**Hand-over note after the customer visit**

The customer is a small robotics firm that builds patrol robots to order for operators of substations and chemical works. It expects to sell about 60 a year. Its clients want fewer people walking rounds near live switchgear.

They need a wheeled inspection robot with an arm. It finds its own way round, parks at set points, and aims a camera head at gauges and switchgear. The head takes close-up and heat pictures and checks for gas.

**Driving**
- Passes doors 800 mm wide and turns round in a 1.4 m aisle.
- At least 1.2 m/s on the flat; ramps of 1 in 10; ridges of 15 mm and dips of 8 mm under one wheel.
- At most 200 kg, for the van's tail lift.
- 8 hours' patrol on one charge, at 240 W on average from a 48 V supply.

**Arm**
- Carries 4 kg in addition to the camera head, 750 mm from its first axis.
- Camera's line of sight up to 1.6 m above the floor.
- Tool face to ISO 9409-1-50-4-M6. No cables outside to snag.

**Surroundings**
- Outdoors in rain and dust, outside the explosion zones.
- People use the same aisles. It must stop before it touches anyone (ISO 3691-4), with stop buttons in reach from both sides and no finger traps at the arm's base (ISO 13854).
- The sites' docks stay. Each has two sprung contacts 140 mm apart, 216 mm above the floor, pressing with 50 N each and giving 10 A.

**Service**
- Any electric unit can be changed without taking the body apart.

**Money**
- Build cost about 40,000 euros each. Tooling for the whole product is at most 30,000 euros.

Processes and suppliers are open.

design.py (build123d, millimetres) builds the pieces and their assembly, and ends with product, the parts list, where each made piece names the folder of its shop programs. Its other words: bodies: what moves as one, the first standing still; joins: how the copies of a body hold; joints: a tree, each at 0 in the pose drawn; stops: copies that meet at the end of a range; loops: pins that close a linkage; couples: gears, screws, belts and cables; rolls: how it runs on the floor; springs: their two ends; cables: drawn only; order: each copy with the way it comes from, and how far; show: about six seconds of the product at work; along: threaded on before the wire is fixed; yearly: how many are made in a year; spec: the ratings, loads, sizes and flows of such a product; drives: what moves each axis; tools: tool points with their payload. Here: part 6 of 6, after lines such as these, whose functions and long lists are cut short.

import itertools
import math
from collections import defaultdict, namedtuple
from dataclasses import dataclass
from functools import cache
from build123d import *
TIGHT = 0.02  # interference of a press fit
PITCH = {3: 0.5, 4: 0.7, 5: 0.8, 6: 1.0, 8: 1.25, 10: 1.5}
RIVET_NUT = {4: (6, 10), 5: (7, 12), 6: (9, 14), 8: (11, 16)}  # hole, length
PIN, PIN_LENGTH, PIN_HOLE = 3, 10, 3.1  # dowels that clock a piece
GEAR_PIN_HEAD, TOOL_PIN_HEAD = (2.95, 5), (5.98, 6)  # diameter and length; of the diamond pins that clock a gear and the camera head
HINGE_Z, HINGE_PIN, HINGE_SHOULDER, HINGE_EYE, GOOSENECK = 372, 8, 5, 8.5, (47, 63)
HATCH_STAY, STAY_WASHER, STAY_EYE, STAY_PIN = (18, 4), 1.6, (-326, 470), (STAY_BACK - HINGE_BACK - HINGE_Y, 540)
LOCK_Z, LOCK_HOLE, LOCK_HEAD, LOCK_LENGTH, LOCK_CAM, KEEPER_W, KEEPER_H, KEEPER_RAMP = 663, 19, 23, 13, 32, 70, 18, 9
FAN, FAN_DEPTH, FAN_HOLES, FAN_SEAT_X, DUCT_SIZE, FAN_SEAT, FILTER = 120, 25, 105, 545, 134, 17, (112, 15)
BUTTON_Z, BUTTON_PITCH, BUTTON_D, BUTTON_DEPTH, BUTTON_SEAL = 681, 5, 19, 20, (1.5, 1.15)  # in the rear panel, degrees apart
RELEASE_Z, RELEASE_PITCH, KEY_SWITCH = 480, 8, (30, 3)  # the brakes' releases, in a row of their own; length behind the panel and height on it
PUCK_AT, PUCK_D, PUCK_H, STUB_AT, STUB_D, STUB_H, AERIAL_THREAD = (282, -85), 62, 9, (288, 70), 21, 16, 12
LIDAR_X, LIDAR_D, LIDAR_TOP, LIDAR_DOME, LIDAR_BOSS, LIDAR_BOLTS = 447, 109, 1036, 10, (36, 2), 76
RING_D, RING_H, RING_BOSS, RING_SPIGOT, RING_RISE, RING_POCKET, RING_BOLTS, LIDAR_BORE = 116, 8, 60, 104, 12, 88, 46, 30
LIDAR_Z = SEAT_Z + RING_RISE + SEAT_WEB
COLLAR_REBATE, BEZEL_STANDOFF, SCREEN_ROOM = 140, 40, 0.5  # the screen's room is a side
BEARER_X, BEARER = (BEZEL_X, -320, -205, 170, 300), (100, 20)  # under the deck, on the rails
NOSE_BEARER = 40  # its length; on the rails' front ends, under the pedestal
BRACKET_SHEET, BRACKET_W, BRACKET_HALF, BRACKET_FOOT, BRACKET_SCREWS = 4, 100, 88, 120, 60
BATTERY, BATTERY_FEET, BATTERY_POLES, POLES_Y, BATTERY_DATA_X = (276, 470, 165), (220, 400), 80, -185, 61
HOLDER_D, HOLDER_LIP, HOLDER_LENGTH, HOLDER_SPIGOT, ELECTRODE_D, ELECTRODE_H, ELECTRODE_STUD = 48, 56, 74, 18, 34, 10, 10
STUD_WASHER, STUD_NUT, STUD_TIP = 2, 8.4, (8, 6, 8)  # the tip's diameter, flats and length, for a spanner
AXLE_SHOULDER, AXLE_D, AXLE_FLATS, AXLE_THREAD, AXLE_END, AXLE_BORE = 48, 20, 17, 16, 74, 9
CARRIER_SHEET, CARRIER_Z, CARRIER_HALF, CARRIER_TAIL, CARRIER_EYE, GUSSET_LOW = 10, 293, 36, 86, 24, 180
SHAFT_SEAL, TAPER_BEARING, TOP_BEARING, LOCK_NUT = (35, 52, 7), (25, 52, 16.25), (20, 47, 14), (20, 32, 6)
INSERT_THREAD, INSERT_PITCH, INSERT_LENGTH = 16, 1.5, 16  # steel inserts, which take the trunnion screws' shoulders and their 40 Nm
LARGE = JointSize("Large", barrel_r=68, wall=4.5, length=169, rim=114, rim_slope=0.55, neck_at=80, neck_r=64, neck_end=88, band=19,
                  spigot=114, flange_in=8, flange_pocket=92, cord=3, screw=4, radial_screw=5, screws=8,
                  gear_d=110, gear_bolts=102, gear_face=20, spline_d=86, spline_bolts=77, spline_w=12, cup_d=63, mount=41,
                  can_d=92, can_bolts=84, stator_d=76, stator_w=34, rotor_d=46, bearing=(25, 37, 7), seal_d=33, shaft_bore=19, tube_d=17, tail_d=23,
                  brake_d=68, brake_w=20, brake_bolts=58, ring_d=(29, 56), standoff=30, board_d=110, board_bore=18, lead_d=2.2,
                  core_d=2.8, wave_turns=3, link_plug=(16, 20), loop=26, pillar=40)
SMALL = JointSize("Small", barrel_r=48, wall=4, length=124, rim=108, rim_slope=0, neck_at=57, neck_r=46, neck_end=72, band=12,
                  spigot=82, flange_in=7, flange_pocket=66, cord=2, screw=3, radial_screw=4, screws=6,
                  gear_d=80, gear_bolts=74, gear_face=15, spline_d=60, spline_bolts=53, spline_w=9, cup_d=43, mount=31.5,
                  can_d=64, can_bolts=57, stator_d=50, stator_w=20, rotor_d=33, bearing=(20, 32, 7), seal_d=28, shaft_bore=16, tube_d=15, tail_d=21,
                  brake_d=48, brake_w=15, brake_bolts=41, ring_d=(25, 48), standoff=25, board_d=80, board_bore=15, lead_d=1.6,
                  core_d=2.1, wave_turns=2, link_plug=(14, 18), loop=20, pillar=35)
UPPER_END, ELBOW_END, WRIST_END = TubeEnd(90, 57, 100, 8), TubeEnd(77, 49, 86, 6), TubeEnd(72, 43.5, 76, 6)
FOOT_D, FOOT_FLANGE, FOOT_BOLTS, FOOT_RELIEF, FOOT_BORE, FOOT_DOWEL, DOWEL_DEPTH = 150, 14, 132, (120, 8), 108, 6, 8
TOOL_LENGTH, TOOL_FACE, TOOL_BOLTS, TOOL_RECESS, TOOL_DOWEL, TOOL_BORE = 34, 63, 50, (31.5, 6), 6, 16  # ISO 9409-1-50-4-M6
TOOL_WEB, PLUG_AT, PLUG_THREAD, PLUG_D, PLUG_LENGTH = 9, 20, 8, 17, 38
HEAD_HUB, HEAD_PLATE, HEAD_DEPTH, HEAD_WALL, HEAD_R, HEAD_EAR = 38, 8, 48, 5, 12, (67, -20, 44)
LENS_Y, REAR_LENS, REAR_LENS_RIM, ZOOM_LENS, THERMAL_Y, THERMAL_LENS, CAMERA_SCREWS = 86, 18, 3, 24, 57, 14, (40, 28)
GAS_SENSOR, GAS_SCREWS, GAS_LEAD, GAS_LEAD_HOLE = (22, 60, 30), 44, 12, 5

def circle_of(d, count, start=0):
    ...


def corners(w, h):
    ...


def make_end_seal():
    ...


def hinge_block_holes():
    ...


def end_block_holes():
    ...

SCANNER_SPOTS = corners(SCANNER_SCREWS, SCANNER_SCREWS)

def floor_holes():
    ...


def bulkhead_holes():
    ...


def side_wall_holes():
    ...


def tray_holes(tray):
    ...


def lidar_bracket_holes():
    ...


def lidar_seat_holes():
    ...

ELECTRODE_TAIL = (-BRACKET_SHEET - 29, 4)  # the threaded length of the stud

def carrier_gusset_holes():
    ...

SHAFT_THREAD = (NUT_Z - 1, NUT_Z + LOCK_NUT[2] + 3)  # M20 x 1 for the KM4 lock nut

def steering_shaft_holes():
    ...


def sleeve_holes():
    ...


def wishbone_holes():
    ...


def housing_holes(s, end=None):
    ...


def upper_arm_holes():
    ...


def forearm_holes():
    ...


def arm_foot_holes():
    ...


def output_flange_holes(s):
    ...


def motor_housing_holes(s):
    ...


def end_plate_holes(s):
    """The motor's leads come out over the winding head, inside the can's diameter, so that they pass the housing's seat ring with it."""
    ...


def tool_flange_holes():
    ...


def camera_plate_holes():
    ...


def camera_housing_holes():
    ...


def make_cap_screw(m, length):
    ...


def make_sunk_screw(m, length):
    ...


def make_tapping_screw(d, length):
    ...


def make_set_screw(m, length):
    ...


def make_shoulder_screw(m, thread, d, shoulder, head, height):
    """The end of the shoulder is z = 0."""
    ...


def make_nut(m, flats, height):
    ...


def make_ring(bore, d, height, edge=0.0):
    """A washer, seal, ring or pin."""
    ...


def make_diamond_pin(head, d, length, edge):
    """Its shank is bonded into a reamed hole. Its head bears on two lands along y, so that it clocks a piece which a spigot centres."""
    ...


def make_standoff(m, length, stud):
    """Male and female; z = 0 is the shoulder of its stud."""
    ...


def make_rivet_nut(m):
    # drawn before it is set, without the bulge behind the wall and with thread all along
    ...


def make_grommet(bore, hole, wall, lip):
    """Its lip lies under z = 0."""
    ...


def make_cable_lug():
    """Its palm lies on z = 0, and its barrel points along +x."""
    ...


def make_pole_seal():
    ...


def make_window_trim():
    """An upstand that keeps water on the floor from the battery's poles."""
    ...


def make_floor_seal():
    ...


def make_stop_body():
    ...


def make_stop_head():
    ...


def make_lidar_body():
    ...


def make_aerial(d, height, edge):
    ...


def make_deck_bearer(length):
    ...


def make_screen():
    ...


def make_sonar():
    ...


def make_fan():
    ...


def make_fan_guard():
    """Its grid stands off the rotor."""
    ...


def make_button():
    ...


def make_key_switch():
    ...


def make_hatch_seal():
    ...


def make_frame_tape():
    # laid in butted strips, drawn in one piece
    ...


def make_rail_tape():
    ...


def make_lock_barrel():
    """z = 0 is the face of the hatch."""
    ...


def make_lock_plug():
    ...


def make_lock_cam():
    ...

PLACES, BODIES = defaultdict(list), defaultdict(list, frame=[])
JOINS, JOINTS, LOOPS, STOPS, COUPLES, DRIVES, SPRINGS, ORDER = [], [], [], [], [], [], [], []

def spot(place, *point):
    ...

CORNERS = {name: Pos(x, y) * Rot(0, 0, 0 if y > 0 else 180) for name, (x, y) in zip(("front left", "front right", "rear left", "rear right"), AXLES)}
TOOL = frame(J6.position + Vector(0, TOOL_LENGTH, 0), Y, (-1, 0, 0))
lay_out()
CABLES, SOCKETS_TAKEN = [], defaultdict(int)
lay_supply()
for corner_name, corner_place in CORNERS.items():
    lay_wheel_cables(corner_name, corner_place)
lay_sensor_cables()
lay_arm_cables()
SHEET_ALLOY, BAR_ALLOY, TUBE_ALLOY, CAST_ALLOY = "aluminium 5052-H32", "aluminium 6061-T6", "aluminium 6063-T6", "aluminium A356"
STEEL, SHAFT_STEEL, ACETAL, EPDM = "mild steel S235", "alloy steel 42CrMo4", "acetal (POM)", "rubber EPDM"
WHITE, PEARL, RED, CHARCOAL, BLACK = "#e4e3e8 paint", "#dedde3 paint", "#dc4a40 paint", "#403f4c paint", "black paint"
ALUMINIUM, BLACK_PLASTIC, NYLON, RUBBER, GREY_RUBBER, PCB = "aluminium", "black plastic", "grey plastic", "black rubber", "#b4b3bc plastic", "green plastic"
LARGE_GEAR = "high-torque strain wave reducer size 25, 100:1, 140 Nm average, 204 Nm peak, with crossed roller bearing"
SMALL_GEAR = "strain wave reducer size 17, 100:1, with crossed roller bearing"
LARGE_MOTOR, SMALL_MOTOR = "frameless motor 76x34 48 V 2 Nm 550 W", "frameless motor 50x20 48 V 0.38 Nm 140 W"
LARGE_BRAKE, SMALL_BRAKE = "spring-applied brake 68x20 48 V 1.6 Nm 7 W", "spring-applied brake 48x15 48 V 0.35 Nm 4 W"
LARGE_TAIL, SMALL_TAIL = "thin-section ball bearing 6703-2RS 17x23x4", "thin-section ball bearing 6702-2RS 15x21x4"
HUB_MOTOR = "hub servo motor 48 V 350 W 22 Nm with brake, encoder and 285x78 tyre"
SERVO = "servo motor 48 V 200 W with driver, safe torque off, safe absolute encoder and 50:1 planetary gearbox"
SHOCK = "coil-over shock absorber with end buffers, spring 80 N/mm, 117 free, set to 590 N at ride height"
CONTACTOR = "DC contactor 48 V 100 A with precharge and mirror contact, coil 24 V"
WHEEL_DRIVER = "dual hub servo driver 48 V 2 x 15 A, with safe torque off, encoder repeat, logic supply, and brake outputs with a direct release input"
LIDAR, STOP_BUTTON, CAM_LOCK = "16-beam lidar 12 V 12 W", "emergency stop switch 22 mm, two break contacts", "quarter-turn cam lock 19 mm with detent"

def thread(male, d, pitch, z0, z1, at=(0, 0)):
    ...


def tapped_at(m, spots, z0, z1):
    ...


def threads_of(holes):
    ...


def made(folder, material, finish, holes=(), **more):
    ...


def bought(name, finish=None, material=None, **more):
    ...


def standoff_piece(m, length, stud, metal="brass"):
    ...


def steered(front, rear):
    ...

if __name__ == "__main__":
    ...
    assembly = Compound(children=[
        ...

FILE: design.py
        *[place * make_cable_lug() for place in PLACES["Cable lug"]],  # Cable lug
        *[place * make_ring(6.4, 12, STAY_WASHER) for place in PLACES["Washer M6"]],  # Washer M6
        *[place * make_lidar_body() for place in PLACES["Lidar body"]],  # Lidar body
        *[place * make_ring(LIDAR_D - 16, LIDAR_D, LIDAR_TOP - LIDAR_DOME - LIDAR_Z - 7) for place in PLACES["Lidar window"]],  # Lidar window
        *[place * make_aerial(PUCK_D, PUCK_H, 6) for place in PLACES["Satellite aerial"]],  # Satellite aerial
        *[place * make_aerial(STUB_D, STUB_H, 2) for place in PLACES["Radio aerial"]],  # Radio aerial
        *[place * make_nut(AERIAL_THREAD, 18, 6) for place in PLACES["Aerial nut"]],  # Aerial nut
        *[place * make_screen() for place in PLACES["Screen"]],  # Screen
        *[place * make_stop_body() for place in PLACES["Stop button body"]],  # Stop button body
        *[place * make_stop_head() for place in PLACES["Stop button head"]],  # Stop button head
        *[place * make_nut(22, 27, 6) for place in PLACES["Stop button nut"]],  # Stop button nut
        *[place * make_button() for place in PLACES["Push button"]],  # Push button
        *[place * make_key_switch() for place in PLACES["Wheel release switch"]],  # Wheel release switch
        *[place * make_key_switch() for place in PLACES["Joint selector"]],  # Joint selector
        *[place * make_ring(BUTTON_D, BUTTON_D + 3, BUTTON_SEAL[0]) for place in PLACES["Button seal"]],  # Button seal
        *[place * make_nut(BUTTON_D, 22, 3) for place in PLACES["Button nut"]],  # Button nut
        *[place * make_sonar() for place in PLACES["Ultrasonic sensor"]],  # Ultrasonic sensor
        *[place * make_fan() for place in PLACES["Fan"]],  # Fan
        *[place * make_fan_guard() for place in PLACES["Fan guard"]],  # Fan guard
        *[place * make_ring(0, *FILTER) for place in PLACES["Filter mat"]],  # Filter mat
        *[place * make_deck_bearer(BEARER[0]) for place in PLACES["Deck bearer"]],  # Deck bearer
        *[place * make_deck_bearer(NOSE_BEARER) for place in PLACES["Nose bearer"]],  # Nose bearer
        *[place * make_hatch_seal() for place in PLACES["Hatch seal"]],  # Hatch seal
        *[place * make_frame_tape() for place in PLACES["Frame tape"]],  # Frame tape
        *[place * make_rail_tape() for place in PLACES["Rail tape"]],  # Rail tape
        *[place * make_floor_seal() for place in PLACES["Floor seal"]],  # Floor seal
        *[place * make_end_seal() for place in PLACES["End seal"]],  # End seal
        *[place * make_pole_seal() for place in PLACES["Pole seal"]],  # Pole seal
        *[place * make_window_trim() for place in PLACES["Window trim"]],  # Window trim
        *[place * make_lock_barrel() for place in PLACES["Lock barrel"]],  # Lock barrel
        *[place * make_lock_plug() for place in PLACES["Lock plug"]],  # Lock plug
        *[place * make_nut(LOCK_HOLE, 22, 4) for place in PLACES["Lock barrel nut"]],  # Lock barrel nut
        *[place * make_lock_cam() for place in PLACES["Lock cam"]],  # Lock cam
        *[place * make_shoulder_screw(6, 9, HINGE_PIN, HINGE_SHOULDER, 13, 4) for place in PLACES["Hinge screw"]],  # Hinge screw
        *[place * make_ring(0, FOOT_DOWEL, 2 * DOWEL_DEPTH, 0.6) for place in PLACES["Dowel pin"]],  # Dowel pin
        *[place * make_diamond_pin(TOOL_PIN_HEAD, TOOL_DOWEL, TOOL_PIN_HEAD[1] + HEAD_PLATE, 0.6) for place in PLACES["Tool dowel"]],  # Tool dowel
        *[place * make_diamond_pin(GEAR_PIN_HEAD, PIN, PIN_LENGTH, 0.3) for place in PLACES["Diamond pin"]],  # Diamond pin
        *[place * make_ring(0, PIN + TIGHT / 2, PIN_LENGTH, 0.3) for place in PLACES["Clocking pin"]],  # Clocking pin
        *[place * make_rivet_nut(4) for place in PLACES["Rivet nut M4"]],  # Rivet nut M4
        *[place * make_rivet_nut(5) for place in PLACES["Rivet nut M5"]],  # Rivet nut M5
        *[place * make_rivet_nut(6) for place in PLACES["Rivet nut M6"]],  # Rivet nut M6
        *[place * make_rivet_nut(8) for place in PLACES["Rivet nut M8"]],  # Rivet nut M8
        *[place * make_grommet(LIDAR_BORE - 6, LIDAR_BORE, BRACKET_SHEET, 3) for place in PLACES["Cable bush"]],  # Cable bush
        *[place * make_grommet(2.6, GAS_LEAD_HOLE, HEAD_WALL + 2, 1) for place in PLACES["Lead grommet"]],  # Lead grommet
        *[place * make_nut(10, 16, STUD_NUT) for place in PLACES["Nut M10"]],  # Nut M10
        *[place * make_nut(6, 10, 5.2) for place in PLACES["Nut M6"]],  # Nut M6
        *[place * make_set_screw(4, 8) for place in PLACES["Set screw M4x8"]],  # Set screw M4x8
        *[place * make_standoff(3, 10, 5) for place in PLACES["Standoff M3x10"]],  # Standoff M3x10
        *[place * make_standoff(3, SMALL.standoff, 6) for place in PLACES["Standoff M3x25"]],  # Standoff M3x25
        *[place * make_standoff(3, LARGE.standoff, 6) for place in PLACES["Standoff M3x30"]],  # Standoff M3x30
        *[place * make_standoff(4, BEZEL_STANDOFF, 8) for place in PLACES["Standoff M4x40"]],  # Standoff M4x40
        *[place * make_standoff(4, SMALL.pillar, 8) for place in PLACES["Cap pillar M4x35"]],  # Cap pillar M4x35
        *[place * make_standoff(4, LARGE.pillar, 8) for place in PLACES["Cap pillar M4x40"]],  # Cap pillar M4x40
        *[place * make_cap_screw(3, 8) for place in PLACES["Cap screw M3x8"]],  # Cap screw M3x8
        *[place * make_cap_screw(3, 12) for place in PLACES["Cap screw M3x12"]],  # Cap screw M3x12
        *[place * make_cap_screw(3, 14) for place in PLACES["Cap screw M3x14"]],  # Cap screw M3x14
        *[place * make_cap_screw(3, 16) for place in PLACES["Cap screw M3x16"]],  # Cap screw M3x16
        *[place * make_cap_screw(3, 25) for place in PLACES["Cap screw M3x25"]],  # Cap screw M3x25
        *[place * make_cap_screw(3, 30) for place in PLACES["Cap screw M3x30"]],  # Cap screw M3x30
        *[place * make_cap_screw(4, 6) for place in PLACES["Cap screw M4x6"]],  # Cap screw M4x6
        *[place * make_cap_screw(4, 8) for place in PLACES["Cap screw M4x8"]],  # Cap screw M4x8
        *[place * make_cap_screw(4, 12) for place in PLACES["Cap screw M4x12"]],  # Cap screw M4x12
        *[place * make_cap_screw(4, 16) for place in PLACES["Cap screw M4x16"]],  # Cap screw M4x16
        *[place * make_cap_screw(4, 25) for place in PLACES["Cap screw M4x25"]],  # Cap screw M4x25
        *[place * make_cap_screw(4, 35) for place in PLACES["Cap screw M4x35"]],  # Cap screw M4x35
        *[place * make_cap_screw(5, 10) for place in PLACES["Cap screw M5x10"]],  # Cap screw M5x10
        *[place * make_cap_screw(5, 12) for place in PLACES["Cap screw M5x12"]],  # Cap screw M5x12
        *[place * make_cap_screw(5, 16) for place in PLACES["Cap screw M5x16"]],  # Cap screw M5x16
        *[place * make_cap_screw(6, 12) for place in PLACES["Cap screw M6x12"]],  # Cap screw M6x12
        *[place * make_cap_screw(6, 16) for place in PLACES["Cap screw M6x16"]],  # Cap screw M6x16
        *[place * make_cap_screw(8, 30) for place in PLACES["Cap screw M8x30"]],  # Cap screw M8x30
        *[place * make_sunk_screw(4, 10) for place in PLACES["Countersunk screw M4x10"]],  # Countersunk screw M4x10
        *[place * make_sunk_screw(4, 12) for place in PLACES["Countersunk screw M4x12"]],  # Countersunk screw M4x12
        *[place * make_sunk_screw(5, 16) for place in PLACES["Countersunk screw M5x16"]],  # Countersunk screw M5x16
        *[place * make_sunk_screw(6, 20) for place in PLACES["Countersunk screw M6x20"]],  # Countersunk screw M6x20
        *[place * make_tapping_screw(2.9, 9.5) for place in PLACES["Tapping screw 2.9x9.5"]],  # Tapping screw 2.9x9.5
        *[place * make_tapping_screw(3.5, 16) for place in PLACES["Tapping screw 3.5x16"]],  # Tapping screw 3.5x16
        *[place * make_tapping_screw(3.5, 38) for place in PLACES["Tapping screw 3.5x38"]],  # Tapping screw 3.5x38
    ])

product = {
    "name": "Wheeled inspection robot with arm",
    "yearly": 60,
    "pieces": {
        "Floor": made("floor", SHEET_ALLOY, BLACK, floor_holes()),
        "Bulkhead": made("bulkhead", SHEET_ALLOY, BLACK, bulkhead_holes()),
        "Bulkhead gusset": made("bulkhead_gusset", SHEET_ALLOY, BLACK),
        "Side wall": made("side_wall", SHEET_ALLOY, BLACK, side_wall_holes()),
        "Outrigger": made("outrigger", TUBE_ALLOY, BLACK),
        "Top rail": made("top_rail", TUBE_ALLOY, BLACK),
        "Arm plate": made("arm_plate", BAR_ALLOY, ALUMINIUM),
        "Power tray": made("power_tray", SHEET_ALLOY, ALUMINIUM, tray_holes("power")),
        "Control tray": made("control_tray", SHEET_ALLOY, ALUMINIUM, tray_holes("control")),
        "Power board": made("power_board", "FR4", PCB),
        "Lidar bracket": made("lidar_bracket", SHEET_ALLOY, ALUMINIUM, lidar_bracket_holes()),
        "Lidar ring": made("lidar_ring", BAR_ALLOY, ALUMINIUM),
        "Lidar seat": made("lidar_seat", BAR_ALLOY, WHITE, lidar_seat_holes()),
        "Battery bay": made("battery_bay", SHEET_ALLOY, BLACK),
        "Bumper rail": made("bumper_rail", STEEL, BLACK),
        "Bumper web": made("bumper_web", STEEL, BLACK),
        "Bumper stay": made("bumper_stay", STEEL, BLACK),
        "Dock bracket": made("dock_bracket", SHEET_ALLOY, BLACK),
        "Electrode holder": made("electrode_holder", ACETAL, BLACK_PLASTIC),
        "Electrode": made("electrode", "brass C360", "nickel", threads=[thread(True, ELECTRODE_STUD, PITCH[ELECTRODE_STUD], *ELECTRODE_TAIL)]),
        "Carrier plate": made("carrier_plate", STEEL, BLACK),
        "Carrier upright": made("carrier_upright", STEEL, BLACK),
        "Carrier gusset": made("carrier_gusset", STEEL, BLACK, carrier_gusset_holes()),
        "Steering shaft": made("steering_shaft", SHAFT_STEEL, "zinc steel", threads=[*threads_of(steering_shaft_holes()), thread(True, LOCK_NUT[0], 1, *SHAFT_THREAD)]),
        "Steering sleeve": made("steering_sleeve", BAR_ALLOY, ALUMINIUM, sleeve_holes()),
        "Wishbone": made("wishbone", "aluminium 7075-T6", ALUMINIUM, wishbone_holes()),
        "Pivot bar": made("pivot_bar", SHAFT_STEEL, "nickel"),
        "Bar keeper": made("bar_keeper", SHEET_ALLOY, ALUMINIUM),
        "Shock spacer": made("shock_spacer", ACETAL, BLACK_PLASTIC),
        "Gaiter": made("gaiter", EPDM, RUBBER),
        "Lower shell": made("lower_shell", "ABS", WHITE),
        "Side panel": made("side_panel", "ABS", CHARCOAL),
        "End panel": made("end_panel", "ABS", WHITE),
        "Rear panel": made("rear_panel", "ABS", WHITE),
        "Top cover": made("top_cover", "ABS", WHITE),
        "Stop plate": made("stop_plate", SHEET_ALLOY, ALUMINIUM),
        "Ledge inset": made("ledge_inset", "ABS", RED),
        "Border step right": made("border_step_right", "PA12", RED),
        "Border step left": made("border_step_left", "PA12", RED),
        "Border arc right": made("border_arc_right", "PA12", RED),
        "Border arc left": made("border_arc_left", "PA12", RED),
        "Lower border strip": made("lower_border_strip", "ABS", RED),
        "Upper border strip": made("upper_border_strip", "ABS", RED),
        "Border upright": made("border_upright", "ABS", RED),
        "Corner scoop right": made("corner_scoop_right", "PA12", WHITE),
        "Corner scoop left": made("corner_scoop_left", "PA12", WHITE),
        "Corner reflector right": made("corner_reflector_right", "PA12", RED),
        "Corner reflector left": made("corner_reflector_left", "PA12", RED),
        "Shell rail": made("shell_rail", TUBE_ALLOY, ALUMINIUM),
        "End block": made("end_block", SHEET_ALLOY, BLACK, end_block_holes()),
        "Fan duct": made("fan_duct", "PA12", NYLON),
        "Hatch": made("hatch", SHEET_ALLOY, CHARCOAL),
        "Hatch pan": made("hatch_pan", SHEET_ALLOY, ALUMINIUM),
        "Hatch frame": made("hatch_frame", SHEET_ALLOY, BLACK),
        "Hatch stay": made("hatch_stay", SHEET_ALLOY, ALUMINIUM),
        "Hinge block": made("hinge_block", TUBE_ALLOY, ALUMINIUM, hinge_block_holes()),
        "Lock keeper": made("lock_keeper", "PA12", NYLON),
        "Lamp lens": made("lamp_lens", "resin", "#6ef3fb plastic"),
        "Lamp board": made("lamp_board", "FR4", PCB),
        "Pedestal": made("pedestal", "PA12", WHITE),
        "Screen bezel": made("screen_bezel", "PA12", BLACK),
        "Arm collar": made("arm_collar", "PA12", RED),
        "Pedestal gasket": made("pedestal_gasket", "foam", RUBBER),
        "Bezel gasket": made("bezel_gasket", "foam", RUBBER),
        "Collar gasket": made("collar_gasket", "foam", RUBBER),
        "Lidar ring gasket": made("lidar_ring_gasket", "foam", RUBBER),
        "Lidar gasket": made("lidar_gasket", "foam", RUBBER),
        "Arm foot": made("arm_foot", BAR_ALLOY, ALUMINIUM, arm_foot_holes()),
        "Shoulder housing": made("shoulder_housing", CAST_ALLOY, PEARL, housing_holes(LARGE)),
        "Arm housing": made("arm_housing", CAST_ALLOY, PEARL, housing_holes(LARGE, UPPER_END)),
        "Forearm housing": made("forearm_housing", CAST_ALLOY, PEARL, housing_holes(SMALL, WRIST_END)),
        "Wrist housing": made("wrist_housing", CAST_ALLOY, PEARL, housing_holes(SMALL)),
        "Elbow": made("elbow", CAST_ALLOY, PEARL),
        "Upper arm": made("upper_arm", BAR_ALLOY, PEARL, upper_arm_holes()),
        "Forearm": made("forearm", BAR_ALLOY, PEARL, forearm_holes()),
        "Cap band": made("cap_band", "PA12", "#b4b3bc paint"),
        "Upper arm seam ring": made("upper_arm_seam_ring", EPDM, GREY_RUBBER),
        "Elbow seam ring": made("elbow_seam_ring", EPDM, GREY_RUBBER),
        "Wrist seam ring": made("wrist_seam_ring", EPDM, GREY_RUBBER),
        "Tool flange": made("tool_flange", BAR_ALLOY, ALUMINIUM, tool_flange_holes()),
        "Camera plate": made("camera_plate", BAR_ALLOY, ALUMINIUM, camera_plate_holes()),
        "Camera housing": made("camera_housing", BAR_ALLOY, ALUMINIUM, camera_housing_holes()),
        "Lead cover": made("lead_cover", "PA12", NYLON),
        "Camera gasket": made("camera_gasket", "foam", RUBBER),
        "Flange gasket": made("flange_gasket", "foam", RUBBER),
        "Large output flange": made("large_output_flange", BAR_ALLOY, ALUMINIUM, output_flange_holes(LARGE)),
        "Large motor housing": made("large_motor_housing", BAR_ALLOY, ALUMINIUM, motor_housing_holes(LARGE)),
        "Large end plate": made("large_end_plate", BAR_ALLOY, ALUMINIUM, end_plate_holes(LARGE)),
        "Large rotor shaft": made("large_rotor_shaft", SHAFT_STEEL, "blackened steel"),
        "Large cable tube": made("large_cable_tube", BAR_ALLOY, ALUMINIUM),
        "Large encoder hub": made("large_encoder_hub", BAR_ALLOY, ALUMINIUM),
        "Large driver board": made("large_driver_board", "FR4", PCB),
        "Large cap": made("large_cap", "PA12", PEARL),
        "Short cap": made("short_cap", "PA12", PEARL),
        "Large cap gasket": made("large_cap_gasket", "foam", GREY_RUBBER),
        "Large cover disc": made("large_cover_disc", "ABS", PEARL),
        "Large band": made("large_band", EPDM, GREY_RUBBER),
        "Large flexspline": bought(LARGE_GEAR, "steel", "steel", grams=150),
        "Large circular spline": bought(LARGE_GEAR, "steel", "steel", grams=230, threads=tapped_at(LARGE.screw, LARGE.spline_spots, -LARGE.spline_face, -LARGE.spline_face - LARGE.spline_w)),
        "Large wave generator": bought(LARGE_GEAR, "steel", "steel", grams=190),
        "Large roller inner ring": bought(LARGE_GEAR, "steel", "steel", grams=320),
        "Large roller outer ring": bought(LARGE_GEAR, "steel", "steel", grams=420),
        "Large stator": bought(LARGE_MOTOR, "copper", "steel", grams=480),
        "Large rotor": bought(LARGE_MOTOR, "steel", "steel", grams=150),
        "Large brake": bought(LARGE_BRAKE, "zinc steel", "steel", grams=260),
        "Large brake disc": bought(LARGE_BRAKE, "blackened steel", "steel", grams=33),
        "Large brake hub": bought(LARGE_BRAKE, "steel", "steel", grams=14),
        "Large bearing inner": bought("BEARING 6805"),
        "Large bearing outer": bought("BEARING 6805"),
        "Large wave washer": bought("nested wave spring washer 31x36.5, 17-7 PH, 3 turns of 0.4, 3 waves, 4.2 free, 190 N at 2.5 mm", "blackened steel", "spring steel", flexible=True),
        "Large tail bearing inner": bought(LARGE_TAIL, "steel", "steel", grams=1.5),
        "Large tail bearing outer": bought(LARGE_TAIL, "steel", "steel", grams=2.5),
        "Large shaft seal": bought("rotary shaft seal 25x33x4", RUBBER, "rubber NBR", grams=3),
        "Large tube seal": bought("rotary shaft seal 17x23x3", RUBBER, "rubber NBR", grams=1),
        "Large O-ring": bought("ORING 107.3x3"),
        "Large glide ring": bought("rotary glide ring 112.4x114.4x3.7", BLACK_PLASTIC, "PTFE", flexible=True),
        "Large motor encoder ring": bought("magnetic encoder ring 56x48x2, NdFeB N48SH, 28 poles on its face", "blackened steel", "steel", grams=10),
        "Large output encoder ring": bought("magnetic encoder ring 29x17x3, NdFeB N48SH, 2 poles across", "blackened steel", "steel", grams=10),
        "Large board grommet": bought("grommet for an 18 mm hole", RUBBER, "rubber EPDM"),
        "Large link connector": bought("keyed hybrid cable plug and socket 60 V 25 A with 4 signal contacts, in a foam sleeve", BLACK_PLASTIC, "PA6", grams=8),
        "Small output flange": made("small_output_flange", BAR_ALLOY, ALUMINIUM, output_flange_holes(SMALL)),
        "Small motor housing": made("small_motor_housing", BAR_ALLOY, ALUMINIUM, motor_housing_holes(SMALL)),
        "Small end plate": made("small_end_plate", BAR_ALLOY, ALUMINIUM, end_plate_holes(SMALL)),
        "Small rotor shaft": made("small_rotor_shaft", SHAFT_STEEL, "blackened steel"),
        "Small cable tube": made("small_cable_tube", BAR_ALLOY, ALUMINIUM),
        "Small encoder hub": made("small_encoder_hub", BAR_ALLOY, ALUMINIUM),
        "Small driver board": made("small_driver_board", "FR4", PCB),
        "Small cap": made("small_cap", "PA12", PEARL),
        "Small cap gasket": made("small_cap_gasket", "foam", GREY_RUBBER),
        "Small cover disc": made("small_cover_disc", "ABS", PEARL),
        "Small band": made("small_band", EPDM, GREY_RUBBER),
        "Small flexspline": bought(SMALL_GEAR, "steel", "steel", grams=65),
        "Small circular spline": bought(SMALL_GEAR, "steel", "steel", grams=90, threads=tapped_at(SMALL.screw, SMALL.spline_spots, -SMALL.spline_face, -SMALL.spline_face - SMALL.spline_w)),
        "Small wave generator": bought(SMALL_GEAR, "steel", "steel", grams=70),
        "Small roller inner ring": bought(SMALL_GEAR, "steel", "steel", grams=125),
        "Small roller outer ring": bought(SMALL_GEAR, "steel", "steel", grams=200),
        "Small stator": bought(SMALL_MOTOR, "copper", "steel", grams=120),
        "Small rotor": bought(SMALL_MOTOR, "steel", "steel", grams=35),
        "Small brake": bought(SMALL_BRAKE, "zinc steel", "steel", grams=100),
        "Small brake disc": bought(SMALL_BRAKE, "blackened steel", "steel", grams=12),
        "Small brake hub": bought(SMALL_BRAKE, "steel", "steel", grams=11),
        "Small bearing inner": bought("BEARING 6804"),
        "Small bearing outer": bought("BEARING 6804"),

        "Small wave washer": bought("nested wave spring washer 26x31.5, 17-7 PH, 2 turns of 0.4, 3 waves, 3.4 free, 110 N at 2.5 mm", "blackened steel", "spring steel", flexible=True),
        "Small tail bearing inner": bought(SMALL_TAIL, "steel", "steel", grams=1.4),
        "Small tail bearing outer": bought(SMALL_TAIL, "steel", "steel", grams=2.1),
        "Small shaft seal": bought("rotary shaft seal 20x28x4", RUBBER, "rubber NBR", grams=3),
        "Small tube seal": bought("rotary shaft seal 15x21x3", RUBBER, "rubber NBR", grams=1),
        "Small O-ring": bought("ORING 77x2"),
        "Small glide ring": bought("rotary glide ring 80.4x82.4x2.4", BLACK_PLASTIC, "PTFE", flexible=True),
        "Small motor encoder ring": bought("magnetic encoder ring 48x40x2, NdFeB N48SH, 28 poles on its face", "blackened steel", "steel", grams=8),
        "Small output encoder ring": bought("magnetic encoder ring 25x15x3, NdFeB N48SH, 2 poles across", "blackened steel", "steel", grams=7),
        "Small board grommet": bought("grommet for a 15 mm hole", RUBBER, "rubber EPDM"),
        "Small link connector": bought("keyed hybrid cable plug and socket 60 V 20 A with 4 signal contacts, in a foam sleeve", BLACK_PLASTIC, "PA6", grams=8),
        "Slip ring": bought("capsule slip ring 60 V, 2 x 5 A and one Ethernet pair, 12 mm tail", BLACK_PLASTIC, "PA6", grams=14),
        "Zoom camera": bought("zoom camera module 4 MP 12 V 3 W", BLACK_PLASTIC, "ABS", grams=70, threads=tapped_at(3, [(-CAMERA_SCREWS[0] / 2, 0), (CAMERA_SCREWS[0] / 2, 0)], 0, -7)),
        "Thermal camera": bought("thermal camera core 384x288 5 V 1 W", BLACK_PLASTIC, "ABS", grams=30, threads=tapped_at(3, [(-CAMERA_SCREWS[1] / 2, 0), (CAMERA_SCREWS[1] / 2, 0)], 0, -7)),
        "Zoom window": bought("glass window 30x2, coated", "clear", "glass", grams=4),
        "Thermal window": bought("germanium window 19x2, hard coated", "#2a2c33 plastic", "glass", grams=3),
        "Vent membrane": bought("self-adhesive vent membrane 10 mm, IP67", "white plastic", "PET"),
        "Sealing washer": bought("bonded sealing washer 3.2x7x1", "stainless steel", "stainless steel"),
        "Rear camera": bought("wide-angle camera module 5 V 1 W", BLACK_PLASTIC, "ABS", grams=8),
        "Camera hub": bought("camera hub with Ethernet and DC converter 48 V to 12 V and 5 V, 10 W", ALUMINIUM, "aluminium", grams=35),
        "Gas sensor": bought("gas sensor RS485 12 V 0.5 W", WHITE, "ABS", grams=45, threads=tapped_at(3, [(0, -GAS_SCREWS / 2), (0, GAS_SCREWS / 2)], 0, 8)),
        "Tool connector": bought("M8 tool connector, 8 pins, with cap", "dark grey plastic", "PA6", grams=18, threads=[thread(True, PLUG_THREAD, 1, 0, -12)]),
        "Hub stator": bought(HUB_MOTOR, "steel", "steel", grams=2900, threads=[thread(True, AXLE_THREAD, 1.5, -AXLE_END, 1 - AXLE_SHOULDER - CARRIER_SHEET)]),
        "Hub shell": bought(HUB_MOTOR, "#1c1c1e paint", "aluminium", grams=1600),
        "Tyre": bought(HUB_MOTOR, RUBBER, "rubber NR", grams=1200),
        "Rim ring": bought(HUB_MOTOR, "#b9b8c0 paint", "aluminium", grams=150),
        "Axle washer": bought("ISO7089 M16"),
        "Axle nut": bought("ISO4035 M16x1.5"),
        "Steering servo": bought(SERVO, BLACK, "aluminium", grams=1950),
        "Steering servo output": bought(SERVO, "steel", "steel", grams=150),
        "Taper bearing cone": bought("taper roller bearing 30205", "steel", "steel", grams=100),
        "Taper bearing cup": bought("taper roller bearing 30205", "steel", "steel", grams=55),
        "Steering bearing inner": bought("BEARING 6204"),
        "Steering bearing outer": bought("BEARING 6204"),
        "Steering seal": bought("rotary shaft seal 35x52x7", RUBBER, "rubber NBR", grams=12),
        "Lock nut": bought("lock nut KM4 M20x1", "steel", "steel", grams=19, threads=[thread(False, LOCK_NUT[0], 1, 0, LOCK_NUT[2])]),
        "Key": bought("parallel key DIN 6885 A 5x5x22", "steel", "steel", grams=4),
        "Bush": bought("flanged plain bush 12x14x11", "bronze", "bronze", grams=4),
        "Shim": bought("shim ring DIN 988 12x18x1, or the thickness that leaves 0.2 of end play", "stainless steel", "stainless steel", grams=1),
        "Trunnion screw": bought("shoulder screw ISO 7379 12x12 M10", "blackened steel", "steel", grams=35, threads=[thread(True, 10, PITCH[10], 0, -16)]),
        "Trunnion insert": bought("key-locking thread insert M10 in M16x1.5, 16 long, hardened alloy steel", "zinc steel", "steel", grams=13,
                                  threads=[thread(True, INSERT_THREAD, INSERT_PITCH, 0, -INSERT_LENGTH), *tapped_at(10, [(0, 0)], 0, -INSERT_LENGTH)]),
        "Shock pin": bought("shoulder screw ISO 7379 12x60 M10", "blackened steel", "steel", grams=78, threads=[thread(True, 10, PITCH[10], 0, -16)]),
        "Shock rod": bought(SHOCK, "chrome", "steel", grams=130),
        "Shock body": bought(SHOCK, BLACK, "aluminium", grams=170),
        "Shock spring": bought(SHOCK, RED, "spring steel", grams=260),
        "Battery": bought("LiFePO4 battery pack 15 cells 48 V 50 Ah, IP65, with plug-in poles, 63 A fuse, protection circuit, thermistor, shunt, charge counter, CAN port and switched charging port", "#2f5f9e paint", "steel", grams=27500,
                          threads=tapped_at(6, corners(*BATTERY_FEET), 0, 10)),
        "Rear wheel driver": bought(WHEEL_DRIVER, BLACK, "aluminium", grams=450),
        "Front wheel driver": bought(WHEEL_DRIVER, BLACK, "aluminium", grams=450),
        "Contactor": bought(CONTACTOR, BLACK_PLASTIC, "aluminium", grams=430),
        "Brake chopper": bought("brake chopper 48 V, clamps at 56 V, with 2 ohm resistor", ALUMINIUM, "aluminium", grams=480),
        "Converter": bought("DC converter 48 V to 24 V 8 A and 12 V 10 A, with push-button input", ALUMINIUM, "aluminium", grams=650),
        "Computer": bought("fanless industrial computer 24 V 60 W", "dark grey paint", "aluminium", grams=1700),
        "Arm controller": bought("robot arm controller 48 V 20 A with safe torque off, safe home output and brake release inputs", ALUMINIUM, "aluminium", grams=1800),
        "Chassis controller": bought("chassis controller with inertial unit, CAN and I/O 24 V 10 W", BLACK, "aluminium", grams=450),
        "Router": bought("wireless router with satellite receiver 12 V 8 W", "dark grey paint", "aluminium", grams=320),
        "DIN rail": bought("top-hat rail EN 60715 35x7.5, 220 long", "zinc steel", "steel", grams=75),
        "Safety relay": bought("programmable safety relay with speed monitor 24 V 6 W, 32 inputs and 8 outputs", "yellow plastic", "PA6", grams=400),
        "Terminal blocks": bought("row of fused terminal blocks 60 V 20 A", "grey plastic", "PA6", grams=160),
        "Breaker": bought("isolating circuit breaker, two poles, DC 50 A", "white plastic", "PA6", grams=240),
        "Bumper edge": bought("safety sensing edge 20 x 16, two channels", RUBBER, "rubber EPDM", grams=200),
        "Safety scanner": bought("safety laser scanner PL d, 3 m protective field, IP65, 24 V 6 W", BLACK, "aluminium", grams=800, threads=tapped_at(5, SCANNER_SPOTS, 0, -10)),
        "Cable clip": bought("rubber-lined P-clip 13 mm DIN 3016", "zinc steel", "steel", grams=6),
        "Wheel connector": bought("keyed hub motor plug and socket 13 mm, IP66, 60 V, 3 x 25 A and 6 x 2 A", BLACK_PLASTIC, "PA6", grams=25),
        "Cable gland": bought("GLAND M16"),
        "Insulating washer": bought("glass-epoxy washer 10.5x30x4", PCB, "FR4", grams=5),
        "Washer M10": bought("ISO7089 M10"),
        "Cable lug": bought("crimp ring lug DIN 46234 10-6", "tin", "copper", grams=3),
        "Washer M6": bought("ISO7089 M6"),
        "Lidar body": bought(LIDAR, WHITE, "aluminium", grams=750, threads=tapped_at(4, circle_of(LIDAR_BOLTS, 4), 0, 7)),
        "Lidar window": bought(LIDAR, "#08c4dc plastic", "PC", grams=120),
        "Satellite aerial": bought("satellite aerial with M12 stud", BLACK_PLASTIC, "ABS", grams=70, threads=[thread(True, AERIAL_THREAD, 1.5, 0, -14)]),
        "Radio aerial": bought("stub aerial 2.4 and 5 GHz with M12 stud", "dark grey plastic", "ABS", grams=20, threads=[thread(True, AERIAL_THREAD, 1.5, 0, -14)]),
        "Aerial nut": bought("ISO4035 M12x1.5"),
        "Screen": bought("touch screen 7 inch 12 V 5 W", "#0c0c0e plastic", "glass", grams=260),
        "Stop button body": bought(STOP_BUTTON, "white plastic", "PA6", grams=45, threads=[thread(True, 22, 1.5, 0, -20)]),
        "Stop button head": bought(STOP_BUTTON, "#e01820 plastic", "PA6", grams=12),
        "Stop button nut": bought("panel nut M22x1.5", BLACK_PLASTIC, "PA6", grams=3, threads=[thread(False, 22, 1.5, 0, 6)]),
        "Push button": bought("piezo push switch 19 mm 24 V, sustained, IP67", "stainless steel", "stainless steel", grams=15, threads=[thread(True, BUTTON_D, 1, 0, -19)]),
        "Wheel release switch": bought("key switch 19 mm 60 V 2 A, spring return, IP65", "stainless steel", "zinc", grams=35, threads=[thread(True, BUTTON_D, 1, 0, 1 - KEY_SWITCH[0])]),
        "Joint selector": bought("key-operated selector switch 19 mm 24 V, off and six positions, IP65", "stainless steel", "zinc", grams=35, threads=[thread(True, BUTTON_D, 1, 0, 1 - KEY_SWITCH[0])]),
        "Button seal": bought("flat sealing ring 19x22x1.5", RUBBER, "rubber EPDM"),
        "Button nut": bought("thin panel nut M19x1", "nickel", "brass", grams=3, threads=[thread(False, BUTTON_D, 1, 0, 3)]),
        "Ultrasonic sensor": bought("ultrasonic sensor 12 V 0.3 W", "dark grey plastic", "ABS", grams=20),
        "Fan": bought("fan 120x25 24 V 3 W", BLACK_PLASTIC, "PBT-GF30", grams=150),
        "Fan guard": bought("plastic finger guard 120", BLACK_PLASTIC, "PA6", grams=20),
        "Filter mat": bought("round filter mat G3 112x15", "white plastic", "foam"),
        "Deck bearer": bought("self-adhesive bearing strip 20x35, hard cellular rubber", RUBBER, "rubber EPDM", grams=80),
        "Nose bearer": bought("self-adhesive bearing strip 20x35, hard cellular rubber, 40 long", RUBBER, "rubber EPDM", grams=32),
        "Hatch seal": bought("self-adhesive foam sealing strip 10x5, soft", RUBBER, "foam", grams=12),
        "Frame tape": bought("double-sided acrylic foam tape 1.5, black", RUBBER, "foam", grams=45),
        "Rail tape": bought("double-sided acrylic foam tape 25x1.5", NYLON, "foam", grams=12),
        "Floor seal": bought("self-adhesive foam sealing strip 4x3", RUBBER, "foam"),
        "End seal": bought("self-adhesive foam sealing strip 3x1.5", GREY_RUBBER, "foam"),
        "Pole seal": bought("self-adhesive foam sealing strip 12x20", RUBBER, "foam", grams=14),
        "Window trim": bought("rubber edge trim with 10 mm upstand", RUBBER, "rubber EPDM", grams=30),
        "Lock barrel": bought(CAM_LOCK, WHITE, "zinc", grams=18, threads=[thread(True, LOCK_HOLE, 1, 0, 1 - LOCK_LENGTH)]),
        "Lock plug": bought(CAM_LOCK, WHITE, "zinc", grams=12, threads=[thread(False, 4, PITCH[4], -LOCK_LENGTH - 2.9, 8 - LOCK_LENGTH)]),
        "Lock barrel nut": bought("panel nut M19x1", "zinc steel", "steel", grams=4, threads=[thread(False, LOCK_HOLE, 1, 0, 4)]),
        "Lock cam": bought("straight cam 32 for a cam lock", "zinc steel", "steel", grams=12),
        "Hinge screw": bought("shoulder screw 8x5 M6, low head", "stainless steel", "stainless steel", grams=7, threads=[thread(True, 6, PITCH[6], 0, -9)]),
        "Dowel pin": bought("ISO2338 6x16"),
        "Tool dowel": bought("diamond locating pin, hardened, head 5.98x6, shank 6h6x8", "steel", "steel"),
        "Diamond pin": bought("diamond locating pin, hardened, head 2.95x5, shank 3h6x5", "steel", "steel"),
        "Clocking pin": bought("ISO2338 3x10"),
        "Rivet nut M4": bought("blind rivet nut M4, flush head", "zinc steel", "steel", grams=1, threads=tapped_at(4, [(0, 0)], 0, -RIVET_NUT[4][1])),
        "Rivet nut M5": bought("blind rivet nut M5, flush head", "zinc steel", "steel", grams=2, threads=tapped_at(5, [(0, 0)], 0, -RIVET_NUT[5][1])),
        "Rivet nut M6": bought("blind rivet nut M6, flush head", "zinc steel", "steel", grams=3, threads=tapped_at(6, [(0, 0)], 0, -RIVET_NUT[6][1])),
        "Rivet nut M8": bought("blind rivet nut M8, flush head", "zinc steel", "steel", grams=5, threads=tapped_at(8, [(0, 0)], 0, -RIVET_NUT[8][1])),
        "Cable bush": bought("cable bush for a 30 mm hole", RUBBER, "rubber EPDM", grams=3),
        "Lead grommet": bought("grommet for a 5 mm hole", RUBBER, "rubber EPDM"),
        "Nut M10": bought("ISO4032 M10", "brass", "brass"),
        "Nut M6": bought("ISO4032 M6"),
        "Set screw M4x8": bought("ISO4026 M4x8"),
        "Standoff M3x10": standoff_piece(3, 10, 5),
        "Standoff M3x25": standoff_piece(3, SMALL.standoff, 6),
        "Standoff M3x30": standoff_piece(3, LARGE.standoff, 6),
        "Standoff M4x40": standoff_piece(4, BEZEL_STANDOFF, 8),
        "Cap pillar M4x35": standoff_piece(4, SMALL.pillar, 8, "steel"),
        "Cap pillar M4x40": standoff_piece(4, LARGE.pillar, 8, "steel"),
        "Cap screw M3x8": bought("ISO4762 M3x8"),
        "Cap screw M3x12": bought("ISO4762 M3x12"),
        "Cap screw M3x14": bought("ISO4762 M3x14"),
        "Cap screw M3x16": bought("ISO4762 M3x16"),
        "Cap screw M3x25": bought("ISO4762 M3x25"),
        "Cap screw M3x30": bought("ISO4762 M3x30"),
        "Cap screw M4x6": bought("ISO4762 M4x6"),
        "Cap screw M4x8": bought("ISO4762 M4x8"),
        "Cap screw M4x12": bought("ISO4762 M4x12"),
        "Cap screw M4x16": bought("ISO4762 M4x16"),
        "Cap screw M4x25": bought("ISO4762 M4x25"),
        "Cap screw M4x35": bought("ISO4762 M4x35"),
        "Cap screw M5x10": bought("ISO4762 M5x10"),
        "Cap screw M5x12": bought("ISO4762 M5x12"),
        "Cap screw M5x16": bought("ISO4762 M5x16"),
        "Cap screw M6x12": bought("ISO4762 M6x12"),
        "Cap screw M6x16": bought("ISO4762 M6x16"),
        "Cap screw M8x30": bought("ISO4762 M8x30"),
        "Countersunk screw M4x10": bought("ISO10642 M4x10"),
        "Countersunk screw M4x12": bought("ISO10642 M4x12"),
        "Countersunk screw M5x16": bought("ISO10642 M5x16"),
        "Countersunk screw M6x20": bought("ISO10642 M6x20"),
        "Tapping screw 2.9x9.5": bought("TAPPING 2.9x9.5"),
        "Tapping screw 3.5x16": bought("TAPPING 3.5x16"),
        "Tapping screw 3.5x38": bought("TAPPING 3.5x38"),
    },
    "bodies": dict(BODIES),
    "joins": JOINS,
    "joints": JOINTS,
    "stops": STOPS,
    "loops": LOOPS,
    "couples": COUPLES,
    "springs": SPRINGS,
    "drives": DRIVES,
    "rolls": {"along": [1, 0, 0], "wheels": [[f"{name} wheel", f"Tyre-{k}"] for k, name in enumerate(CORNERS, 1)]},
    "tools": [{"on": "Tool flange-1", "at": spot(TOOL, 0, 0, 0), "payload_kg": 4}],  # in addition to the camera head
    # Rails
    # 48 V (54 V when full), 50 A: battery with its fuse, breaker. The dock's electrodes charge it with 10 A through its own port, which is dead off the dock.
    #   Its CAN lead gives the chassis controller charge left, current, cell voltages and temperature, and takes the order to switch that port.
    # 48 V for the drives, 45 A: breaker, two contactors in series, power board with a 58 V fuse for each outlet. The brake chopper behind the contactors takes what the drives feed back.
    # 48 V, unswitched, 2 A each: fused terminal blocks; logic and brake outputs of the wheel drivers and of the arm controller, and the wheels' release switch.
    # 24 V, 8 A and 12 V, 10 A: converter, switched by the power button, fed and led on through fused terminal blocks; computer, chassis controller, router, safety relay, safety scanners.
    # Loads
    # Hub motors, their brakes and encoders: front and rear wheel driver, each on a 30 A fuse and 2 x 4 mm2 (27 A at full torque and speed); a 7 mm hybrid cable with a connector at the carrier.
    # Steering servos: power board, 7.5 A each, and CAN from the chassis controller; a 5 mm hybrid cable. Torque off and angle, two channels: safety relay, a 4 mm cable.
    # Arm: arm controller, 20 A; two power cores and two twisted pairs from board to board. Each board has its joint's
    #   bridge (15 A peak in the large joints, 6 A in the small), its brake's output and the two encoders' sensors. The CAN pair ends in 120 ohms in the controller and on the flange's board.
    # Camera hub: the flange's board, through its cable tube and slip ring. Cameras, gas sensor and tool connector: the hub, 12 V and 5 V, current limited.
    # Lamps, fans, ultrasonic sensors: chassis controller. Lidar and screen: computer, 12 V and data in one cable each. Aerials: router, coaxial.
    # Stopping
    # Stop buttons, two channels: the safety relay takes the torque off wheels, steering and arm and drops both contactors, whose mirror contacts it watches, until the reset button is pressed.
    # Speed: the relay reads the four wheels' encoders through their drivers, the steering angles, and the arm controller's home output. Over these limits it stops as for a stop button:
    #   1.5 m/s with the arm stowed and all wheels within 10 degrees of straight; 0.3 m/s sideways and in tighter turns, where the scanners don't look (ISO 3691-4);
    #   and with the arm out of its home the wheels stand braked, without torque.
    # Safety scanners, one at each end, fed and read by the relay through one cable: their fields grow with the speed, to 0.9 m at 1.5 m/s (0.2 s to react, 0.3 m to stop, 0.3 m to spare).
    #   Anything in the field ahead stops the wheels. The front one is muted at the dock, at 0.1 m/s.
    # Bumper edges, two channels each: torque off wheels and steering, brakes on. After that the relay allows only 0.1 m/s, away from that edge, until it is free.
    # Releases, which need neither converter, computer nor chassis controller: while its key is held, the wheels' switch feeds the four brakes from the unswitched rail, through the drivers' diodes.
    #   The arm controller, on the same rail, lifts the brake of the joint that the keyed selector names while the button beside it is held, with the arm's bus limited to 1 A.
    # Battery, dock, breaker, contactors, chopper and the power board's inlets are joined by single cores, and so is the arm; every other cable holds both leads.
    # The cables in the frame are tied into looms, whose ties are left out
    "cables": CABLES,
    "order": ORDER,
    "show": [
        {"move": {"roll": 500}, "seconds": 1.5},
        {"move": {**steered(90, 90), "shoulder": 55, "elbow": 50}, "light": True, "seconds": 1.5},
        {"move": {"base": 120, "shoulder": 95, "elbow": 75, "wrist 1": -20, "wrist 2": -90}, "seconds": 1.5},
        {"move": {"wrist 2": -45, "flange": 90, "elbow": 100, "wrist 1": 20}, "seconds": 1},
        {"move": {**steered(0, 0), "base": 0, "shoulder": 0, "elbow": 0, "wrist 1": 0, "wrist 2": 0, "flange": 0}, "seconds": 2},
    ],
    "spec": {"grams": 156000, "volts": 48, "watts": 240, "run_hours": 8},
}
